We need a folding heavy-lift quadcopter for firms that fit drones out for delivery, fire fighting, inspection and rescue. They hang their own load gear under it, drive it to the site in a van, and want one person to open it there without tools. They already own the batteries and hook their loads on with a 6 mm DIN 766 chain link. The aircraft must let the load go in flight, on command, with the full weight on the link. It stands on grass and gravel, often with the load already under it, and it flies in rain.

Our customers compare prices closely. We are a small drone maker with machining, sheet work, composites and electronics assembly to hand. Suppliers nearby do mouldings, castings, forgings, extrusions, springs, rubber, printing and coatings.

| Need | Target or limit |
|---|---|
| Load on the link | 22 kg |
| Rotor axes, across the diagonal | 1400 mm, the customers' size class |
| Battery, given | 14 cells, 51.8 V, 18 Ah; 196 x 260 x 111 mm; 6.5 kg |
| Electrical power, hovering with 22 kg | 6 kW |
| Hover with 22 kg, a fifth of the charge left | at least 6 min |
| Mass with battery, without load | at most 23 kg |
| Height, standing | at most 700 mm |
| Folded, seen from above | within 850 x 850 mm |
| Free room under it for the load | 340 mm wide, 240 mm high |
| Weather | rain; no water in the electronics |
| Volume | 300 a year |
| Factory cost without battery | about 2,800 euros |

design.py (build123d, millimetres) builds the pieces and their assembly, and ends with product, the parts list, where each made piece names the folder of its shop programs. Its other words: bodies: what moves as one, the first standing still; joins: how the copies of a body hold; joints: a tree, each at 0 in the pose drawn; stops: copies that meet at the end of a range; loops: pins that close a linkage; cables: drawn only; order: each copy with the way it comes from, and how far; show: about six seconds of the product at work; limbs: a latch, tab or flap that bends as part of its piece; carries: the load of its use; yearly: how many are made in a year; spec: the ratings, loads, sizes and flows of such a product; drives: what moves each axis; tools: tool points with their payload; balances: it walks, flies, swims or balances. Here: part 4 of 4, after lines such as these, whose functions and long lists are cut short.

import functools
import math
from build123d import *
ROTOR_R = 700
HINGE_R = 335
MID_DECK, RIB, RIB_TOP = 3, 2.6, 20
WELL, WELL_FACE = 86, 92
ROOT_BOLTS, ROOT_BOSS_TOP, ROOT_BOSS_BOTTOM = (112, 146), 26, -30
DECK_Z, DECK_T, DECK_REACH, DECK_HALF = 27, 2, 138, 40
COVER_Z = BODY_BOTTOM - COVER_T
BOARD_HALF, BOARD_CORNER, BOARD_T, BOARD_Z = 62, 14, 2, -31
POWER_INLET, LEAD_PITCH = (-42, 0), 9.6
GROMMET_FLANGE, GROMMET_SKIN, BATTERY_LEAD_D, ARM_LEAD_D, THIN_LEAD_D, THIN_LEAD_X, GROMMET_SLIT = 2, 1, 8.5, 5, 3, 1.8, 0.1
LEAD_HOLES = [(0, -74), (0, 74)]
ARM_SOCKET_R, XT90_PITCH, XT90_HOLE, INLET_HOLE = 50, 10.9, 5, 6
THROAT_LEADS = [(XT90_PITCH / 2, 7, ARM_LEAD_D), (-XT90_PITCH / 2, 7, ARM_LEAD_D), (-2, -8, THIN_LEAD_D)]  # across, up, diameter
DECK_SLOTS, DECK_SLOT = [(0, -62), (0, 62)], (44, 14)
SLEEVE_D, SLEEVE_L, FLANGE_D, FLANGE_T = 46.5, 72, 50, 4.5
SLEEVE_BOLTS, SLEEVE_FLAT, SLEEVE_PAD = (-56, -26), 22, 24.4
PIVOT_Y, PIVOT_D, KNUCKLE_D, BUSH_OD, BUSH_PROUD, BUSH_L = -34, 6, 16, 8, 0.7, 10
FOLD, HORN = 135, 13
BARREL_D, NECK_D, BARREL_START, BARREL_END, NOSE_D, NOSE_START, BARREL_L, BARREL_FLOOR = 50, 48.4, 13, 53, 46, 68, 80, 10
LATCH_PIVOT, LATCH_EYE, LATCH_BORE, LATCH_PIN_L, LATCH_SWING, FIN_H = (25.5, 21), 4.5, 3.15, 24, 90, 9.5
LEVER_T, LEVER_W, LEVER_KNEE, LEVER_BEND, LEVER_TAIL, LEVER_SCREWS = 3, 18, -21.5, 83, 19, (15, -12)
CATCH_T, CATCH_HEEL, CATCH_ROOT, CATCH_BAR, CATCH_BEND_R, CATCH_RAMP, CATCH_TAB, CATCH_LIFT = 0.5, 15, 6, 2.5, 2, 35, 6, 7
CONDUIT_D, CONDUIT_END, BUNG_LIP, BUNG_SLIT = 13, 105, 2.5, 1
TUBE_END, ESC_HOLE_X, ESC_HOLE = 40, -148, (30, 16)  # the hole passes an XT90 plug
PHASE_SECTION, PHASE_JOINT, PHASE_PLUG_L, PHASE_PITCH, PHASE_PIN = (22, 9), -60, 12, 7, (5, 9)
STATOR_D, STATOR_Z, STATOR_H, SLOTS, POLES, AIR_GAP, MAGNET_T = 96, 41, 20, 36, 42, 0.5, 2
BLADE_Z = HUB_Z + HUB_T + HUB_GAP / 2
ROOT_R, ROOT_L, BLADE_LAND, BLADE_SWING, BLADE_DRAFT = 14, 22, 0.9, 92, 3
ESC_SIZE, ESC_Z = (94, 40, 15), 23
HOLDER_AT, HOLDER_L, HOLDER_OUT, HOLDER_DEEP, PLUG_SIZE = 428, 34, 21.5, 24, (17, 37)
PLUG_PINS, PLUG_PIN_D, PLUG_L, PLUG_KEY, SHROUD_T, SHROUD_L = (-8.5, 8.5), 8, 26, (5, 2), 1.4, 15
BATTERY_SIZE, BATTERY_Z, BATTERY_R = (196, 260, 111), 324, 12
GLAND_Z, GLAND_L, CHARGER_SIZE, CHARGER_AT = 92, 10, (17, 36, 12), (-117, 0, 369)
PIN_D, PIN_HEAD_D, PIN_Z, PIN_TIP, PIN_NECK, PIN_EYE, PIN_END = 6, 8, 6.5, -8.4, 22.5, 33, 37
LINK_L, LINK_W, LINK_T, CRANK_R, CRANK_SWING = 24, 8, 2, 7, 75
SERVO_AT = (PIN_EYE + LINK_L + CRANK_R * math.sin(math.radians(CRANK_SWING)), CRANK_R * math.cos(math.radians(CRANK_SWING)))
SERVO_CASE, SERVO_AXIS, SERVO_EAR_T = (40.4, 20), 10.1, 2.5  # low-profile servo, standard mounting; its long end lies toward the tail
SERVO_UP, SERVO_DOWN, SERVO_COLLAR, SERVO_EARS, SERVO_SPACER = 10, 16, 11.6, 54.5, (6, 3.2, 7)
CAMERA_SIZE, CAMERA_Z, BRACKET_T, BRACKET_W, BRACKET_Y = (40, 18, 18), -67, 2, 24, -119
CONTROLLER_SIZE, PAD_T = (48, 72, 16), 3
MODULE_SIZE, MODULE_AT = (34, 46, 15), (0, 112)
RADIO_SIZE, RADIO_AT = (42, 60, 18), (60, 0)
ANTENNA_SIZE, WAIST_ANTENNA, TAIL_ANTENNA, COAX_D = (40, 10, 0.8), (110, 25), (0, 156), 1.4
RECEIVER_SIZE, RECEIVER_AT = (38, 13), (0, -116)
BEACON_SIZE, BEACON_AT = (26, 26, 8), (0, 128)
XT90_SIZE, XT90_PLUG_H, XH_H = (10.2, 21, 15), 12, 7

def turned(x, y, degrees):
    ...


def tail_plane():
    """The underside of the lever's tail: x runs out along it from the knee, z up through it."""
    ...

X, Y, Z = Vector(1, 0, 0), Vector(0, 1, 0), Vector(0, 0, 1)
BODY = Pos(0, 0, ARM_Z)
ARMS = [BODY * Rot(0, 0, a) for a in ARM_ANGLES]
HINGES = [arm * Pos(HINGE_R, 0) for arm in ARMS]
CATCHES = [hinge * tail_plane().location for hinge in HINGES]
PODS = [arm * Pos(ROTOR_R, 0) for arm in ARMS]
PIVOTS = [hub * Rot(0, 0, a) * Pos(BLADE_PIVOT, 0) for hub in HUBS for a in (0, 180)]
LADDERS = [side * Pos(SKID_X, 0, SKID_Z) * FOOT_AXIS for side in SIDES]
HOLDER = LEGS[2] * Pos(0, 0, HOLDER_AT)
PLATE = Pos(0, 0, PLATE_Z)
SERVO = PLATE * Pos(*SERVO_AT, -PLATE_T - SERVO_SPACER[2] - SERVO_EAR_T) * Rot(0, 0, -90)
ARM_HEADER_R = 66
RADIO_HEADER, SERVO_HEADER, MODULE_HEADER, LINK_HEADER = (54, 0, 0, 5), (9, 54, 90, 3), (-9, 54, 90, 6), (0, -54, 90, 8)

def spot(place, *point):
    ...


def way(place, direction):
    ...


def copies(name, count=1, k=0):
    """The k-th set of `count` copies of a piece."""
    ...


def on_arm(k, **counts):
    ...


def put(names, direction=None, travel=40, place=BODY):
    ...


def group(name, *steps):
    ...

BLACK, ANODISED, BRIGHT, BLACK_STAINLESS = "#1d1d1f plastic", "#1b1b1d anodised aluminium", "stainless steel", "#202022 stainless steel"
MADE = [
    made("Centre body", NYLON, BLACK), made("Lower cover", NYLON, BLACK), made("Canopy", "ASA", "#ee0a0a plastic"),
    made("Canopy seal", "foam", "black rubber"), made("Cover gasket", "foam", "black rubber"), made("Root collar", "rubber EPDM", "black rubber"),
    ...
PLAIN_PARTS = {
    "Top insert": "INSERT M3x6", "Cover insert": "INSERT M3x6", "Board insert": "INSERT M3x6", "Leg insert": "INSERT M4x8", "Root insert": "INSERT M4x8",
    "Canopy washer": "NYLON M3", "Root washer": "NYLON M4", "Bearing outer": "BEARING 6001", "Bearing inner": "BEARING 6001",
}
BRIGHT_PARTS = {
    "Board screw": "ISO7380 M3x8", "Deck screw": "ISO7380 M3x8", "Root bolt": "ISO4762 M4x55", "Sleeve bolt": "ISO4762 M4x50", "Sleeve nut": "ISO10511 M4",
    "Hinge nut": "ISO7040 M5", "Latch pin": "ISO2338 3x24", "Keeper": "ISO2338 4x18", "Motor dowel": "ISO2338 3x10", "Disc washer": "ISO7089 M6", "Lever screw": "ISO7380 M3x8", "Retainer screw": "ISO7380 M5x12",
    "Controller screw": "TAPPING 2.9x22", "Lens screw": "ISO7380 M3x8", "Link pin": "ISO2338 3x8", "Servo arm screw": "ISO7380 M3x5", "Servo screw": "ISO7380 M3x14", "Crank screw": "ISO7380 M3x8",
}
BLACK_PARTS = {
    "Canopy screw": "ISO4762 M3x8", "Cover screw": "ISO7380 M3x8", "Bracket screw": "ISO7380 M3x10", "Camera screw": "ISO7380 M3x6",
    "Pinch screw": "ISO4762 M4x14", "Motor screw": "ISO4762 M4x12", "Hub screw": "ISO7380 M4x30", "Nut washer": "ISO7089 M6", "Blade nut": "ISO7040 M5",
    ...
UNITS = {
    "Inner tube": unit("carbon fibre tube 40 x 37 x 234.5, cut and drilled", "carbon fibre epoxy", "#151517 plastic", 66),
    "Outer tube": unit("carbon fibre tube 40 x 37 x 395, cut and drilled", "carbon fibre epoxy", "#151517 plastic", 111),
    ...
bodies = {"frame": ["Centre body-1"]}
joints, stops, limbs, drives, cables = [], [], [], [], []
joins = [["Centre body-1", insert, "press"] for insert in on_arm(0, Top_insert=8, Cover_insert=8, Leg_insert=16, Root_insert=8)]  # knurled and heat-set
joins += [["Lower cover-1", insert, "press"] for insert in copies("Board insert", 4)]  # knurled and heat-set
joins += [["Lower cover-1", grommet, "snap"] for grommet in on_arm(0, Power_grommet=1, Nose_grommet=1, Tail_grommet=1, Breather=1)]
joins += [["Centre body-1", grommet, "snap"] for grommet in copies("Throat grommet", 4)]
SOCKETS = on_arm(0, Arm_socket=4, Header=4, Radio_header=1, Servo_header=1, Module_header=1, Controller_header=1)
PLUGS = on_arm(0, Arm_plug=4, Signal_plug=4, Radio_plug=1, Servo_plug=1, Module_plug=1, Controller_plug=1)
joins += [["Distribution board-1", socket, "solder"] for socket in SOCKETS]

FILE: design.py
joins += [[a, b, "press"] for a, b in zip(SOCKETS + ["Power socket-1"], PLUGS + ["Battery plug-1"])]  # held by their sprung contacts, and pulled by hand
joins += [["Equipment deck-1", name, "glue"] for name in ("Damping pad-1", "Power module-1", "Radio-1", "Satellite receiver-1")]  # double-sided tape
joins += [["Damping pad-1", "Flight controller-1", "glue"], ["Lower cover-1", "Status lamp-1", "glue"]]  # double-sided tape
joins += [["Centre body-1", name, "glue"] for name in copies("Antenna", 2)]  # by their adhesive backs
joins += [["Servo output-1", "Servo arm-1", "press"]]  # a spline, kept on by its screw
joins += [["Plug holder-1", "Power socket-1", "glue"], ["Plug holder-1", "Leg-3", "clamp"], ["Release pin-1", "Link pin-1", "press"]]
joins += [[f"Skid-{k // 2 + 1}", f"Skid cap-{k + 1}", "press"] for k in range(4)]
joins += [[strap, name, "tie"] for strap in copies("Strap", 2) for name in ("Battery-1", "Battery tray-1")]  # drawn tight by a buckle
joins += [["Battery tray-1", pad, "glue"] for pad in copies("Battery pad", 2)]
BLADES = [copies(name, 2, k) for k in (0, 1) for name in ("Blade CCW", "Blade CW")]

for k, (hinge, pod) in enumerate(zip(HINGES, PODS)):
    n = k + 1
    one = lambda name: f"{name}-{n}"
    bodies[f"arm {n}"] = on_arm(k, Outer_hinge=1, Hinge_bush=2, Friction_washer=2, Outer_tube=1, Barrel_rivet=2, Tube_grommet=1, Pod_clamp=1, Pinch_screw=4, Lock_screw=4,
                                Motor_dowel=2, Motor_base=1, Phase_plug=1, Motor_screw=4, Stator=1, Bearing_outer=2, Outer_spacer=1, Circlip=1,
                                Controller_hood=1, Speed_controller=1, Controller_screw=4, Hood_screw=2, Cable_tie=1, Lamp_board=1, Lamp_header=1, Lamp_plug=1, Lamp_lens=1, Lens_screw=2)
    bodies[f"latch {n}"] = on_arm(k, Latch_jaw=1, Latch_lever=1, Lever_screw=2, Latch_pin=1, Safety_catch=1, Catch_screw=2)
    bodies[f"rotor {n}"] = on_arm(k, Motor_shaft=1, Bearing_inner=2, Inner_spacer=1, Bell_spacer=1, Shaft_retainer=1, Retainer_screw=1, Motor_bell=1, Magnet_ring=1,
                                  Hub=1, Hub_plate=1, Hub_screw=4, Blade_washer=4, Blade_bolt=2, Nut_washer=2, Blade_nut=2)
    joints += [
        {"name": f"latch {n}", "type": "hinge", "on": "frame", "moves": f"latch {n}", "at": spot(hinge, 0, *LATCH_PIVOT), "axis": way(hinge, X), "range": [0, LATCH_SWING],
         "after": {f"catch {n}": CATCH_LIFT}, "holds_by": [one("Safety catch"), one("Keeper")]},
        {"name": f"fold {n}", "type": "hinge", "on": "frame", "moves": f"arm {n}", "at": spot(hinge, 0, PIVOT_Y, 0), "axis": [0, 0, -1], "range": [0, FOLD],
         "after": {f"latch {n}": LATCH_SWING, f"blade {n}a": 90, f"blade {n}b": -90},
         "holds_by": [copies("Friction washer", 2, k)[0], one("Inner hinge")]},  # 2 faces x 0.35 x 1300 N x 5.7 mm = 5.2 N m, 14 N at the pod
        {"name": f"rotor {n}", "type": "hinge", "on": f"arm {n}", "moves": f"rotor {n}", "at": spot(pod, 0, 0, STATOR_Z), "axis": [0, 0, (-1) ** k]},
    ]
    for i, side in enumerate("ab"):
        bodies[f"blade {n}{side}"] = [BLADES[k][i], copies("Blade bush", 2, k)[i]]
        joins.append([*bodies[f"blade {n}{side}"], "overmould"])
        joints.append({"name": f"blade {n}{side}", "type": "hinge", "on": f"rotor {n}", "moves": f"blade {n}{side}", "at": spot(PIVOTS[2 * k + i], 0, 0, BLADE_Z), "axis": [0, 0, 1],
                       "range": [-BLADE_SWING, BLADE_SWING], "holds_by": [copies("Blade washer", 2, 2 * k + i)[1], BLADES[k][i]]})
        stops += [{"joint": f"blade {n}{side}", "at": s * BLADE_SWING, "between": [BLADES[k][i], one("Hub")]} for s in (-1, 1)]
    stops += [{"joint": f"fold {n}", "at": end, "between": [one("Outer hinge"), one("Inner hinge")]} for end in (0, FOLD)]
    stops += [{"joint": f"latch {n}", "at": end, "between": [one("Latch jaw"), one("Inner hinge")]} for end in (0, LATCH_SWING)]
    limbs.append({"name": f"catch {n}", "of": one("Safety catch"), "box": [[-40, -LEVER_W, -10], [CATCH_ROOT, LEVER_W, 1]],
                  "at": spot(CATCHES[k], CATCH_ROOT, 0, -CATCH_T / 2), "axis": way(hinge, X), "range": [0, CATCH_LIFT]})
    # 260 N of thrust at full speed. Rated is 12 kg of thrust at 54 A; with the full load it hovers at 2710 rpm and 4.8 N m
    drives.append({"joint": f"rotor {n}", "by": [one("Stator"), one("Magnet ring")], "rated": 5.2, "peak": 11.5, "speed": 4200 * 6, "brake": False})
    joins += [[one(a), one(b), how] for a, b, how in (
        ("Inner tube", "Inner hinge", "glue"), ("Outer tube", "Outer hinge", "glue"), ("Inner tube", "Root collar", "press"), ("Latch jaw", "Latch pin", "press"),
        ("Outer tube", "Pod clamp", "clamp"), ("Motor base", "Stator", "glue"), ("Motor bell", "Magnet ring", "glue"), ("Motor bell", "Motor shaft", "press"),
        ("Motor base", "Circlip", "snap"), ("Outer tube", "Tube grommet", "snap"), ("Lamp lens", "Lamp board", "glue"), ("Cable tie", "Controller hood", "tie"), ("Cable tie", "Outer tube", "tie"),
        ("Inner hinge", "Keeper", "press"), ("Inner hinge", "Lead bung", "snap"), ("Motor base", "Phase plug", "glue"), ("Speed controller", "Phase plug", "press"),
        ("Lamp board", "Lamp header", "solder"), ("Lamp header", "Lamp plug", "press"))]
    joins += [[one(a), b, how] for a, name, how in (
        ("Outer hinge", "Hinge bush", "press"), ("Outer hinge", "Friction washer", "glue"), ("Outer tube", "Barrel rivet", "stake"), ("Motor base", "Bearing outer", "press"),
        ("Pod clamp", "Motor dowel", "press"), ("Inner tube", "Arm spacer", "glue")) for b in copies(name, 2, k)]
    joins += [[one("Inner tube"), spacer, "glue"] for spacer in copies("Arm spacer", 2, k + 4)]

bodies.update({"crank": ["Servo output-1", "Servo arm-1", "Servo arm screw-1", "Crank bush-1", "Crank screw-1"], "link": ["Release link-1"], "pin": ["Release pin-1", "Link pin-1"]})
PIN_TRAVEL = 2 * CRANK_R * math.sin(math.radians(CRANK_SWING))
joints += [
    {"name": "release", "type": "hinge", "on": "frame", "moves": "crank", "at": spot(PLATE, *SERVO_AT, PIN_Z), "axis": [0, 0, 1], "range": [0, 2 * CRANK_SWING]},
    {"name": "release link", "type": "hinge", "on": "crank", "moves": "link", "at": spot(PLATE, PIN_EYE + LINK_L, 0, PIN_Z), "axis": [0, 0, 1]},
    {"name": "release pin", "type": "slide", "on": "frame", "moves": "pin", "at": spot(PLATE, 0, 0, PIN_Z), "axis": [1, 0, 0], "range": [0, round(PIN_TRAVEL + 0.05, 1)]},
]
drives.append({"joint": "release", "by": ["Servo case-1", "Servo output-1"], "rated": 1.2, "peak": 3.5, "speed": 460, "brake": False})


def cable(d, colour, *points):
    """Each point: body, place, position there, heading there."""
    cables.append({"d": d, "finish": colour + " rubber", "through": [[body, spot(place, *p), way(place, Vector(*heading).normalized())] for body, place, p, heading in points]})


# Supply rails and what hangs on them
#   51.8 V (58.8 V full), 124 A hovering at 43.5 kg: battery, anti-spark plug (the hard disconnect), 6 AWG pair, distribution board with its suppressor
#     each motor, 31 A hovering and 110 A peak: XT90 plug, 10 AWG pair, speed controller (150 A peak), three-pole plug, phase leads; no encoder, no brake
#     all four together: each controller reports its current over CAN; the flight controller counts the charge,
#       and holds the sum to 250 A, which lifts 1.5 times the take-off mass
#     each lamp, 12 V 0.06 A: two-core lead from its speed controller, with a plug
#     power module, 0.6 A: fused header, six-core lead
#   12 V 1 A, twice, 100 V converters on the board: one for the radio with its fan (0.7 A), one for the camera (0.25 A), by the radio's lead and its video lead
#   7.4 V 5 A, power module, back by its lead and over the board: release servo (3 A stalled) on a three-core lead
#   5 V 3 A, power module: flight controller (0.6 A), which feeds satellite receiver and status lamp through their leads
#   Signals: flight controller, eight-core lead, board, four-core lead (throttle and CAN) to each speed controller, servo pulse; radio to flight controller
#     CAN has its two 120 ohm terminators on the board, and none in the units; the radio has a coaxial lead to each of its two antennas
#   Stop: the transmitter's motor-stop command takes the throttle pulses away; pulling the battery plug cuts all drives
# Across each fold the leads lie in a corrugated conduit. The bung holds its inner end; it slides in the outer tube, and pushes the slack back as the arm opens
PLUG_TOP, HEADER_TOP = BOARD_Z + BOARD_T + XT90_SIZE[2] + XT90_PLUG_H, BOARD_Z + BOARD_T + XH_H + 2.8
COIL_START, COIL_END, COIL_TURNS, COIL_R, COIL_STEPS = HINGE_R + CONDUIT_END, ROTOR_R + ESC_HOLE_X - 22, 2.5, 13.5, 20
BUNDLE = [(2.6, 1.5), (-2.6, 1.5), (0, -3)]  # the leads in the conduit: across, up


def coil(y, z):
    """The slack of an arm's lead, wound loosely in the outer tube: about 100 mm, of which the fold draws out 80 at most."""
    def point(u):
        grown = 1 + (COIL_R / math.hypot(y, z) - 1) * math.sin(math.pi * u) ** 2
        return Vector(COIL_START + (COIL_END - COIL_START) * u, *turned(y * grown, z * grown, 360 * COIL_TURNS * (u - math.sin(math.tau * u) / math.tau)))
    return [(tuple(point(i / COIL_STEPS)), point(i / COIL_STEPS + 0.001) - point(i / COIL_STEPS - 0.001)) for i in range(COIL_STEPS + 1)]


def over_the_fold(k, y, z):
    return [("frame", HINGES[k], (-FLANGE_T - BUNG_LIP, y, z), X), ("frame", HINGES[k], (0, y, z), X), (f"arm {k + 1}", HINGES[k], (2 * BARREL_FLOOR, y, z), X)]


for k, (arm, pod) in enumerate(zip(ARMS, PODS)):
    outer, last_bolt = f"arm {k + 1}", HINGE_R + SLEEVE_BOLTS[1]
    cable(CONDUIT_D, "black", *over_the_fold(k, 0, 0), (outer, arm, (COIL_START, 0, 0), X))
    for (y, z, d), (u, v), colour in zip(THROAT_LEADS, BUNDLE, ("red", "black")):
        cable(d, colour, ("frame", arm, (ARM_SOCKET_R, y, PLUG_TOP), Z), ("frame", arm, (ARM_SOCKET_R + 18, y, PLUG_TOP + 17), X), ("frame", arm, (WELL_FACE - 1, y, z), X),
              ("frame", arm, (108, y * 1.2, z), X), ("frame", arm, (ROOT_BOLTS[1] + 10, y * 1.2, z), X), ("frame", arm, (last_bolt - 2, u, z - 1), X), *over_the_fold(k, u, v),
              *[(outer, arm, *stop) for stop in coil(u, v)], (outer, pod, (ESC_HOLE_X, -u, ESC_Z - 2), Z), (outer, pod, (ESC_HOLE_X, -u, ESC_Z), Z))
    y, z, d = THROAT_LEADS[2]
    cable(d, "white", ("frame", arm, (ARM_HEADER_R, 0, HEADER_TOP), Z), ("frame", arm, (ARM_HEADER_R + 12, 0, z), X), ("frame", arm, (WELL_FACE - 1, y, z), X), ("frame", arm, (108, -6, z), X),
          ("frame", arm, (ROOT_BOLTS[1] + 10, -6, z), X), ("frame", arm, (last_bolt, 0, -5), X), *over_the_fold(k, *BUNDLE[2]), *[(outer, arm, *stop) for stop in coil(*BUNDLE[2])],
          (outer, pod, (ESC_HOLE_X - 8, 0, 17), Z), (outer, pod, (ESC_HOLE_X - 8, 0, ESC_Z), Z))
    for s, colour in ((-1, "blue"), (0, "yellow"), (1, "orange")):
        cable(4, colour, (outer, pod, (PHASE_JOINT + PHASE_PLUG_L, s * PHASE_PITCH, 32), (1, 0, 0.6)), (outer, pod, (-41.5, s * PHASE_PITCH, STATOR_Z - 2.7), (1, 0, 1.5)))
    for y, colour in ((-1, "red"), (1, "black")):  # lamp
        cable(1.4, colour, (outer, pod, (ESC_HOLE_X + 8, y, ESC_Z), -Z), (outer, pod, (ESC_HOLE_X + 8, y, 14), -Z), (outer, pod, (ESC_HOLE_X + 22, y, 0), X), (outer, pod, (TUBE_END - XH_H - 2.8, y, 0), X))

for s, colour in ((1, "red"), (-1, "black")):
    pin, y = PLUG_PINS[s > 0], s * LEAD_PITCH / 2
    cable(BATTERY_LEAD_D, colour, ("frame", Pos(), (-60, BATTERY_SIZE[1] / 2, 410 + 8 * s), Y), ("frame", Pos(), (-108, 168, 414 + 8 * s), -X), ("frame", HOLDER, (HOLDER_OUT, -HOLDER_DEEP / 2 - PLUG_L, pin), Y))
    cable(BATTERY_LEAD_D, colour, ("frame", HOLDER, (HOLDER_OUT, HOLDER_DEEP / 2, pin), Y), ("frame", Pos(), (-134, 16 - y, 438 + 7 * s), (1, -0.5, 0.5)), ("frame", Pos(), (-70, -y, 449), X),
          ("frame", BODY, (POWER_INLET[0], -y, COVER_Z - 4), Z), ("frame", BODY, (POWER_INLET[0], -y, BOARD_Z), Z))

GLAND_X = -BATTERY_SIZE[0] / 2 - GLAND_L
cable(6, "black", ("frame", Pos(), (GLAND_X, 0, BATTERY_Z + GLAND_Z), -X), ("frame", Pos(), (GLAND_X - 19.5, 0, BATTERY_Z + GLAND_Z - 20), (0.05, 0, -1)), ("frame", Pos(), CHARGER_AT, -Z))

DECK_TOP, FRONT, REAR = DECK_Z + DECK_T, DECK_SLOTS[0][1], DECK_SLOTS[1][1]
PORT_Y, PORT_Z = CONTROLLER_SIZE[1] / 2 - 1.5, DECK_TOP + PAD_T + 7
COAX_Z, ANTENNA_TOP = DECK_TOP + 5, MID_DECK / 2 + ANTENNA_SIZE[2]
for d, colour, *points in (
        (4, "grey", ((0, LINK_HEADER[1], HEADER_TOP), Z), ((0, FRONT, DECK_Z - 4), Z), ((0, FRONT + 16, PORT_Z), Y), ((0, -PORT_Y, PORT_Z), Y)),  # throttles and servo
        (3, "black", ((-10, RECEIVER_AT[1] + 16, DECK_TOP + 5), Y), ((-12, -PORT_Y, PORT_Z), Y)),  # satellite receiver
        (3, "black", ((RADIO_AT[0] - 12, -RADIO_SIZE[1] / 2, PORT_Z), -Y), ((30, -50, PORT_Z), -X), ((12, -PORT_Y, PORT_Z), Y)),  # radio to flight controller
        (COAX_D, "grey", ((RADIO_AT[0] + RADIO_SIZE[0] / 2, 18, COAX_Z), X), ((102, 22, RIB_TOP), (1, 0.3, -2)), ((*WAIST_ANTENNA, ANTENNA_TOP), -Z)),  # waist antenna
        (COAX_D, "grey", ((RADIO_AT[0] + 12, RADIO_SIZE[1] / 2, COAX_Z), Y), ((52, 76, COAX_Z), (-1, 2, 0)), ((28, 134, COAX_Z), (-1, 2, 0)), ((4, 155, 18), (-1, 0.3, -2)), ((*TAIL_ANTENNA, ANTENNA_TOP), -Z)),  # tail antenna
        (3, "red", ((*RADIO_HEADER[:2], HEADER_TOP), Z), ((34, 32, 12), (-1, 1.4, 0.1)), ((17, REAR, DECK_TOP + 2), (0.2, 0.3, 1)), ((36, 62, 44), X), ((RADIO_AT[0], RADIO_SIZE[1] / 2, PORT_Z), -Y)),  # 12 V to the radio
        (3.6, "red", ((*MODULE_HEADER[:2], HEADER_TOP), Z), ((-9, REAR, DECK_Z - 2), Z), ((-9, REAR + 13, PORT_Z - 1), Y), ((-9, MODULE_AT[1] - MODULE_SIZE[1] / 2, PORT_Z - 1), Y)),  # battery to the power module, and its 7.4 V back
        (3, "black", ((6, MODULE_AT[1] - MODULE_SIZE[1] / 2, PORT_Z), -Y), ((6, PORT_Y, PORT_Z), -Y)),  # 5 V to the flight controller
        (3, "black", ((0, BEACON_AT[1] - BEACON_SIZE[1] / 2, COVER_Z - 4), -Y), ((-THIN_LEAD_X, 87, COVER_Z - 14), -Y), ((-THIN_LEAD_X, LEAD_HOLES[1][1], COVER_Z - 2), Z), ((-2, REAR + 2, DECK_Z - 2), Z), ((-2, REAR - 12, PORT_Z), -Y), ((-2, PORT_Y, PORT_Z), -Y)),  # status lamp
        (3, "black", ((16, BRACKET_Y, CAMERA_Z), Y), ((2, -89, CAMERA_Z + 4), Y), ((0, LEAD_HOLES[0][1], COVER_Z - 4), Z), ((0, LEAD_HOLES[0][1], BOARD_Z + 4), Z), ((14, FRONT - 2, DECK_Z - 2), (0.2, 0, 1)), ((36, -64, 44), X), ((RADIO_AT[0] + 8, -RADIO_SIZE[1] / 2, PORT_Z), Y))):  # camera
    cable(d, colour, *[("frame", BODY, p, heading) for p, heading in points])
cable(3, "black", ("frame", SERVO, (SERVO_AXIS, 0, 4 - SERVO_DOWN), X), ("frame", PLATE, (SERVO_AT[0] + 14, -21, -24), X), ("frame", Pos(), (101, -10, 312), Z), ("frame", Pos(), (101, 26, 424), Z), ("frame", Pos(), (70, 50, 450), (-1, 0.6, 0)),
      ("frame", BODY, (18, LEAD_HOLES[1][1], COVER_Z - 20), -X), ("frame", BODY, (THIN_LEAD_X, LEAD_HOLES[1][1], COVER_Z - 3), Z), ("frame", BODY, (THIN_LEAD_X, LEAD_HOLES[1][1], HEADER_TOP), Z),
      ("frame", BODY, (5.4, 64, HEADER_TOP + 11), (0.35, -1, 0)), ("frame", BODY, (*SERVO_HEADER[:2], HEADER_TOP), -Z))  # servo


def arm_steps(k):
    """Builds one arm aside, motor and all, and bolts it into its socket."""
    n, arm = k + 1, ARMS[k]
    step = lambda direction, travel, **counts: put(on_arm(k, **counts), direction, travel, arm)
    both = lambda name, direction, travel: [put([copy], direction * s, travel, arm) for copy, s in zip(copies(name, 2, k), (1, -1))]
    bearing = lambda i: put([copies(name, 2, k)[i] for name in ("Bearing outer", "Bearing inner")], Z, 40)
    sides = lambda name, count, travel: [put(copies(name, count, 2 * k + i), Y * s, travel, arm) for i, s in enumerate((1, -1))]
    return [
        group(f"bell {n}", step(None, 0, Motor_bell=1), step(Z, 55, Motor_shaft=1), step(-Z, 10, Magnet_ring=1), step(-Z, 40, Bell_spacer=1)),
        group(f"clamp {n}", step(None, 0, Pod_clamp=1), step(Z, 10, Motor_dowel=2)),
        group(f"motor {n}", step(None, 0, Motor_base=1), bearing(0), step(Z, 30, Outer_spacer=1), step(Z, 30, Inner_spacer=1), bearing(1), step(Z, 10, Circlip=1), step(-X, 15, Phase_plug=1), step(Z, 30, Stator=1),
              put([f"@bell {n}"], Z, 40), step(-Z, 15, Shaft_retainer=1), step(-Z, 20, Retainer_screw=1), put([f"@clamp {n}"], -Z, 10), step(-Z, 15, Motor_screw=4)),
        group(f"controller {n}", step(None, 0, Controller_hood=1), step(-Z, 50, Speed_controller=1), step(-Z, 45, Controller_screw=4)),
        group(f"lamp {n}", step(None, 0, Lamp_board=1), step(-X, 10, Lamp_header=1), step(-X, 10, Lamp_plug=1)),
        # the controller goes straight down over its leads, and the motor then slides on to its socket
        group(f"outer arm {n}", step(None, 0, Outer_tube=1), step(Z, 10, Tube_grommet=1), step(-X, 80, Outer_hinge=1), step(-Z, 20, Barrel_rivet=2), *both("Hinge bush", Z, 20), *both("Friction washer", Z, 15),
              put([f"@controller {n}"], Z, 30), put([f"@motor {n}"], X, 115, arm), *sides("Lock screw", 2, 10), step(Y, 25, Pinch_screw=4), *both("Hood screw", Y, 15), {"put": on_arm(k, Cable_tie=1), "in_place": "tied"},
              put([f"@lamp {n}"], X, 20, arm), step(X, 15, Lamp_lens=1), step(X, 25, Lens_screw=2)),
        group(f"latch {n}", step(None, 0, Latch_jaw=1), step(Y, 10, Latch_lever=1), step(Y, 12, Lever_screw=2)),
        group(f"pin {n}", step(None, 0, Hinge_pin=1), *[put([disc], Z, 62) for disc in copies("Disc spring", 4, k)], step(Z, 62, Disc_washer=1)),
        group(f"arm {n}", step(None, 0, Inner_tube=1), step(Z, 45, Arm_spacer=2), put(copies("Arm spacer", 2, k + 4), Y, 45, arm),
              step(-X, 90, Root_collar=1), step(X, 80, Inner_hinge=1), step(Y, 60, Sleeve_bolt=2), step(-Y, 15, Sleeve_nut=2), step(-Z, 15, Keeper=1), step(X, 15, Lead_bung=1),
              put([f"@outer arm {n}"], X, 25, arm), put([f"@pin {n}"], -Z, 62), step(Z, 15, Hinge_washer=1), step(Z, 15, Hinge_nut=1), put([f"@latch {n}"], Y, 25, arm), step(X, 28, Latch_pin=1),
              step(-tail_plane().z_dir, 10, Safety_catch=1), step(-tail_plane().z_dir, 10, Catch_screw=2)),
        put([f"@arm {n}"], X, 80, arm), step(Z, 15, Root_washer=2), step(Z, 60, Root_bolt=2), step(-X, 15, Throat_grommet=1),
    ]


def propeller_steps(k):
    washers, names = copies("Blade washer", 4, k), [f"blade {k + 1}{side}" for side in "ab"]
    return [*[group(name, put([bush]), put([wing], Z, 15)) for name, bush, wing in zip(names, copies("Blade bush", 2, k), BLADES[k])],
            group(f"propeller {k + 1}", put(copies("Hub", 1, k)), put(washers[::2], Z, 15), put(["@" + name for name in names], Z, 30), put(washers[1::2], Z, 15), put(copies("Hub plate", 1, k), Z, 15),
                  put(copies("Blade bolt", 2, k), Z, 30), put(copies("Nut washer", 2, k), -Z, 15), put(copies("Blade nut", 2, k), -Z, 15)),
            put([f"@propeller {k + 1}"], Z, 30), put(copies("Hub screw", 4, k), Z, 30)]


def ladder_steps(k):
    """Builds one ladder aside and screws it under the body."""
    n, ladder, legs = k + 1, LADDERS[k], copies("Leg", 2, k)
    step = lambda names, direction, travel: put(names, direction, travel, ladder)
    ends = lambda names, travel: [step([name], Y * s, travel) for name, s in zip(names, (-1, 1))]
    rungs = [group(f"rung {k + 2 * i + 1}", put([f"Rung-{k + 2 * i + 1}"]), *ends(copies("Tee", 2, k + 2 * i + 2), 30)) for i in (0, 1)]
    holder = [step(["Plug holder-1"], Z, 85), step(["Holder screw-1"], Y, 20), step(["Holder nut-1"], -Y, 15), step(["Power socket-1"], -Y, 30)] if k else []
    return [*rungs,
            group(f"ladder {n}", put(legs[:1]), step([f"@rung {n}"], -Z, 140), step(legs[1:], Z, 145), step([f"@rung {n + 2}"], Z, 140), *holder,
                  step(copies("Tee", 2, k), -Z, 30), step([f"Skid-{n}"], Y, 340), *ends(copies("Skid cap", 2, k), 60), step(copies("Leg socket", 2, k), Z, 45),
                  step(copies("Tee bolt", 4, k) + copies("Tee bolt", 4, k + 2) + copies("Socket bolt", 2, k), X, 35),
                  step(copies("Tee nut", 4, k) + copies("Tee nut", 4, k + 2) + copies("Socket nut", 2, k), -X, 12),
                  step(copies("Hanger", 2, k), -X, 15), step(copies("Hanger bolt", 4, k), X, 40)),
            put([f"@ladder {n}"], -Z, 15), put(copies("Leg screw", 8, k), -Z, 16)]


order = [
    put(["Centre body-1"]), put(copies("Top insert", 8), Z, 15), put(on_arm(0, Cover_insert=8, Leg_insert=16, Root_insert=8), -Z, 20),
    *[step for k in range(4) for step in arm_steps(k)],
    group("board", put(["Distribution board-1"]), put(SOCKETS, Z, 20)),
    group("cover", put(["Lower cover-1"]), put(copies("Board insert", 4), Z, 10), put(on_arm(0, Power_grommet=1, Nose_grommet=1, Tail_grommet=1, Breather=1), -Z, 12), put(["Cover gasket-1"], Z, 15),
          put(["@board"], Z, 15), put(copies("Board screw", 4), Z, 12), put(["Status lamp-1"], -Z, 10)),
    put(["@cover"], -Z, 35), put(copies("Cover screw", 6), -Z, 12),
    put(["Camera bracket-1"], -Z, 10), put(copies("Bracket screw", 2), -Z, 12), put(["Camera-1"], -Y, 30), put(copies("Camera screw", 2), Y, 10),
    *ladder_steps(0), *ladder_steps(1),
    group("release pin", put(["Release pin-1"]), put(["Release link-1"], X, 15), put(["Link pin-1"], Z, 12)),
    group("servo", put(["Servo case-1", "Servo output-1"]), put(["Servo arm-1"], Z, 12), put(["Servo arm screw-1"], Z, 10), put(["Crank bush-1"], Z, 10), put(copies("Servo spacer", 4), Z, 15)),
    group("release", put(["Payload plate-1"]), put(["Pin guide-1"], Z, 15), put(copies("Guide screw", 4), -Z, 16), put(["@release pin"], X, 40),
          put(["@servo"], -Z, 25), put(copies("Servo screw", 4), -Z, 16), put(["Crank screw-1"], Z, 12)),
    group("cradle", put(["Battery tray-1"]), put(copies("Cross bar", 2), -Z, 40), put(copies("Tray screw", 6), Z, 15), put(copies("Battery stop", 2), -Z, 15), put(copies("Stop screw", 4), Z, 15),
          put(copies("Battery pad", 2), Z, 10), put(["@release"], -Z, 20), put(copies("Plate screw", 4), -Z, 18)),
    put(["@cradle"], -Z, 30), put(copies("Bar screw", 4), -Z, 25),
    put(PLUGS, Z, 20), put(copies("Antenna", 2), Z, 40),
    put(["Equipment deck-1"], Z, 20), put(copies("Deck screw", 4), Z, 12), put(["Damping pad-1", "Power module-1", "Radio-1", "Satellite receiver-1"], Z, 20), put(["Flight controller-1"], Z, 20),
    put(["Canopy seal-1"], Z, 30), put(["Canopy-1"], Z, 65), put(copies("Canopy washer", 4), Z, 20), put(copies("Canopy screw", 4), Z, 25),
    *[step for k in range(4) for step in propeller_steps(k)],
    {"put": ["Battery-1"], "path": [[0, 0, 8.5], [0, -270, 0]]}, put(["Charging plug-1"], -Z, 40), {"put": copies("Strap", 2), "in_place": "tied"}, put(["Battery plug-1"], Y, 25),
]


def every(joint, value):
    return {joint.format(n): value for n in range(1, 5)}


product = {
    "name": "Folding heavy-lift quadcopter, 1400 mm",
    "yearly": 300,
    "pieces": {**{name: piece for entry in MADE for name, piece in entry.items()}, **{name: {"bought": size} for name, size in PLAIN_PARTS.items()},
               **{name: {"bought": size, "finish": BRIGHT} for name, size in BRIGHT_PARTS.items()},
               **{name: {"bought": size, "finish": BLACK_STAINLESS} for name, size in BLACK_PARTS.items()}, **UNITS},
    "bodies": bodies,
    "joins": joins,
    "joints": joints,
    "stops": stops,
    "limbs": limbs,
    "loops": [{"between": ["link", "pin"], "at": spot(PLATE, PIN_EYE, 0, PIN_Z), "axis": [0, 0, 1]}],
    "drives": drives,
    "tools": [{"on": "Pin guide-1", "at": spot(PLATE, 0, 0, PIN_Z), "payload_kg": 22}],
    "carries": [{"on": ["Release pin-1"], "newtons": 216}],
    "balances": True,
    "cables": cables,
    "order": order,
    "show": [
        {"move": every("rotor {}", 1080), "seconds": 1.5, "steady": True},
        {"move": {**every("rotor {}", 1440), "release": 2 * CRANK_SWING}, "seconds": 0.6, "steady": True},
        {"move": {**every("rotor {}", 1800), "release": 0}, "seconds": 0.8},
        {"move": {**every("blade {}a", 90), **every("blade {}b", -90), **every("catch {}", CATCH_LIFT)}, "seconds": 0.7},
        {"move": every("latch {}", LATCH_SWING), "seconds": 0.5},
        {"move": every("fold {}", 110), "seconds": 1.1},
        {"move": every("latch {}", 0), "seconds": 0.4},  # shut again, to make room for the neighbour's pod
        {"move": {**every("fold {}", FOLD), **every("catch {}", 0)}, "seconds": 0.5},
    ],
    "spec": {"grams": 21500, "size": [None, None, 622], "volts": 51.8, "watts": 6400,
             "work": [{"drive": "release", "by": "motor", "out": "release pin", "travel": 13.3, "newtons": 165, "rated": 1200}]},  # a dry steel link and the guide rub so much under 22 kg
}
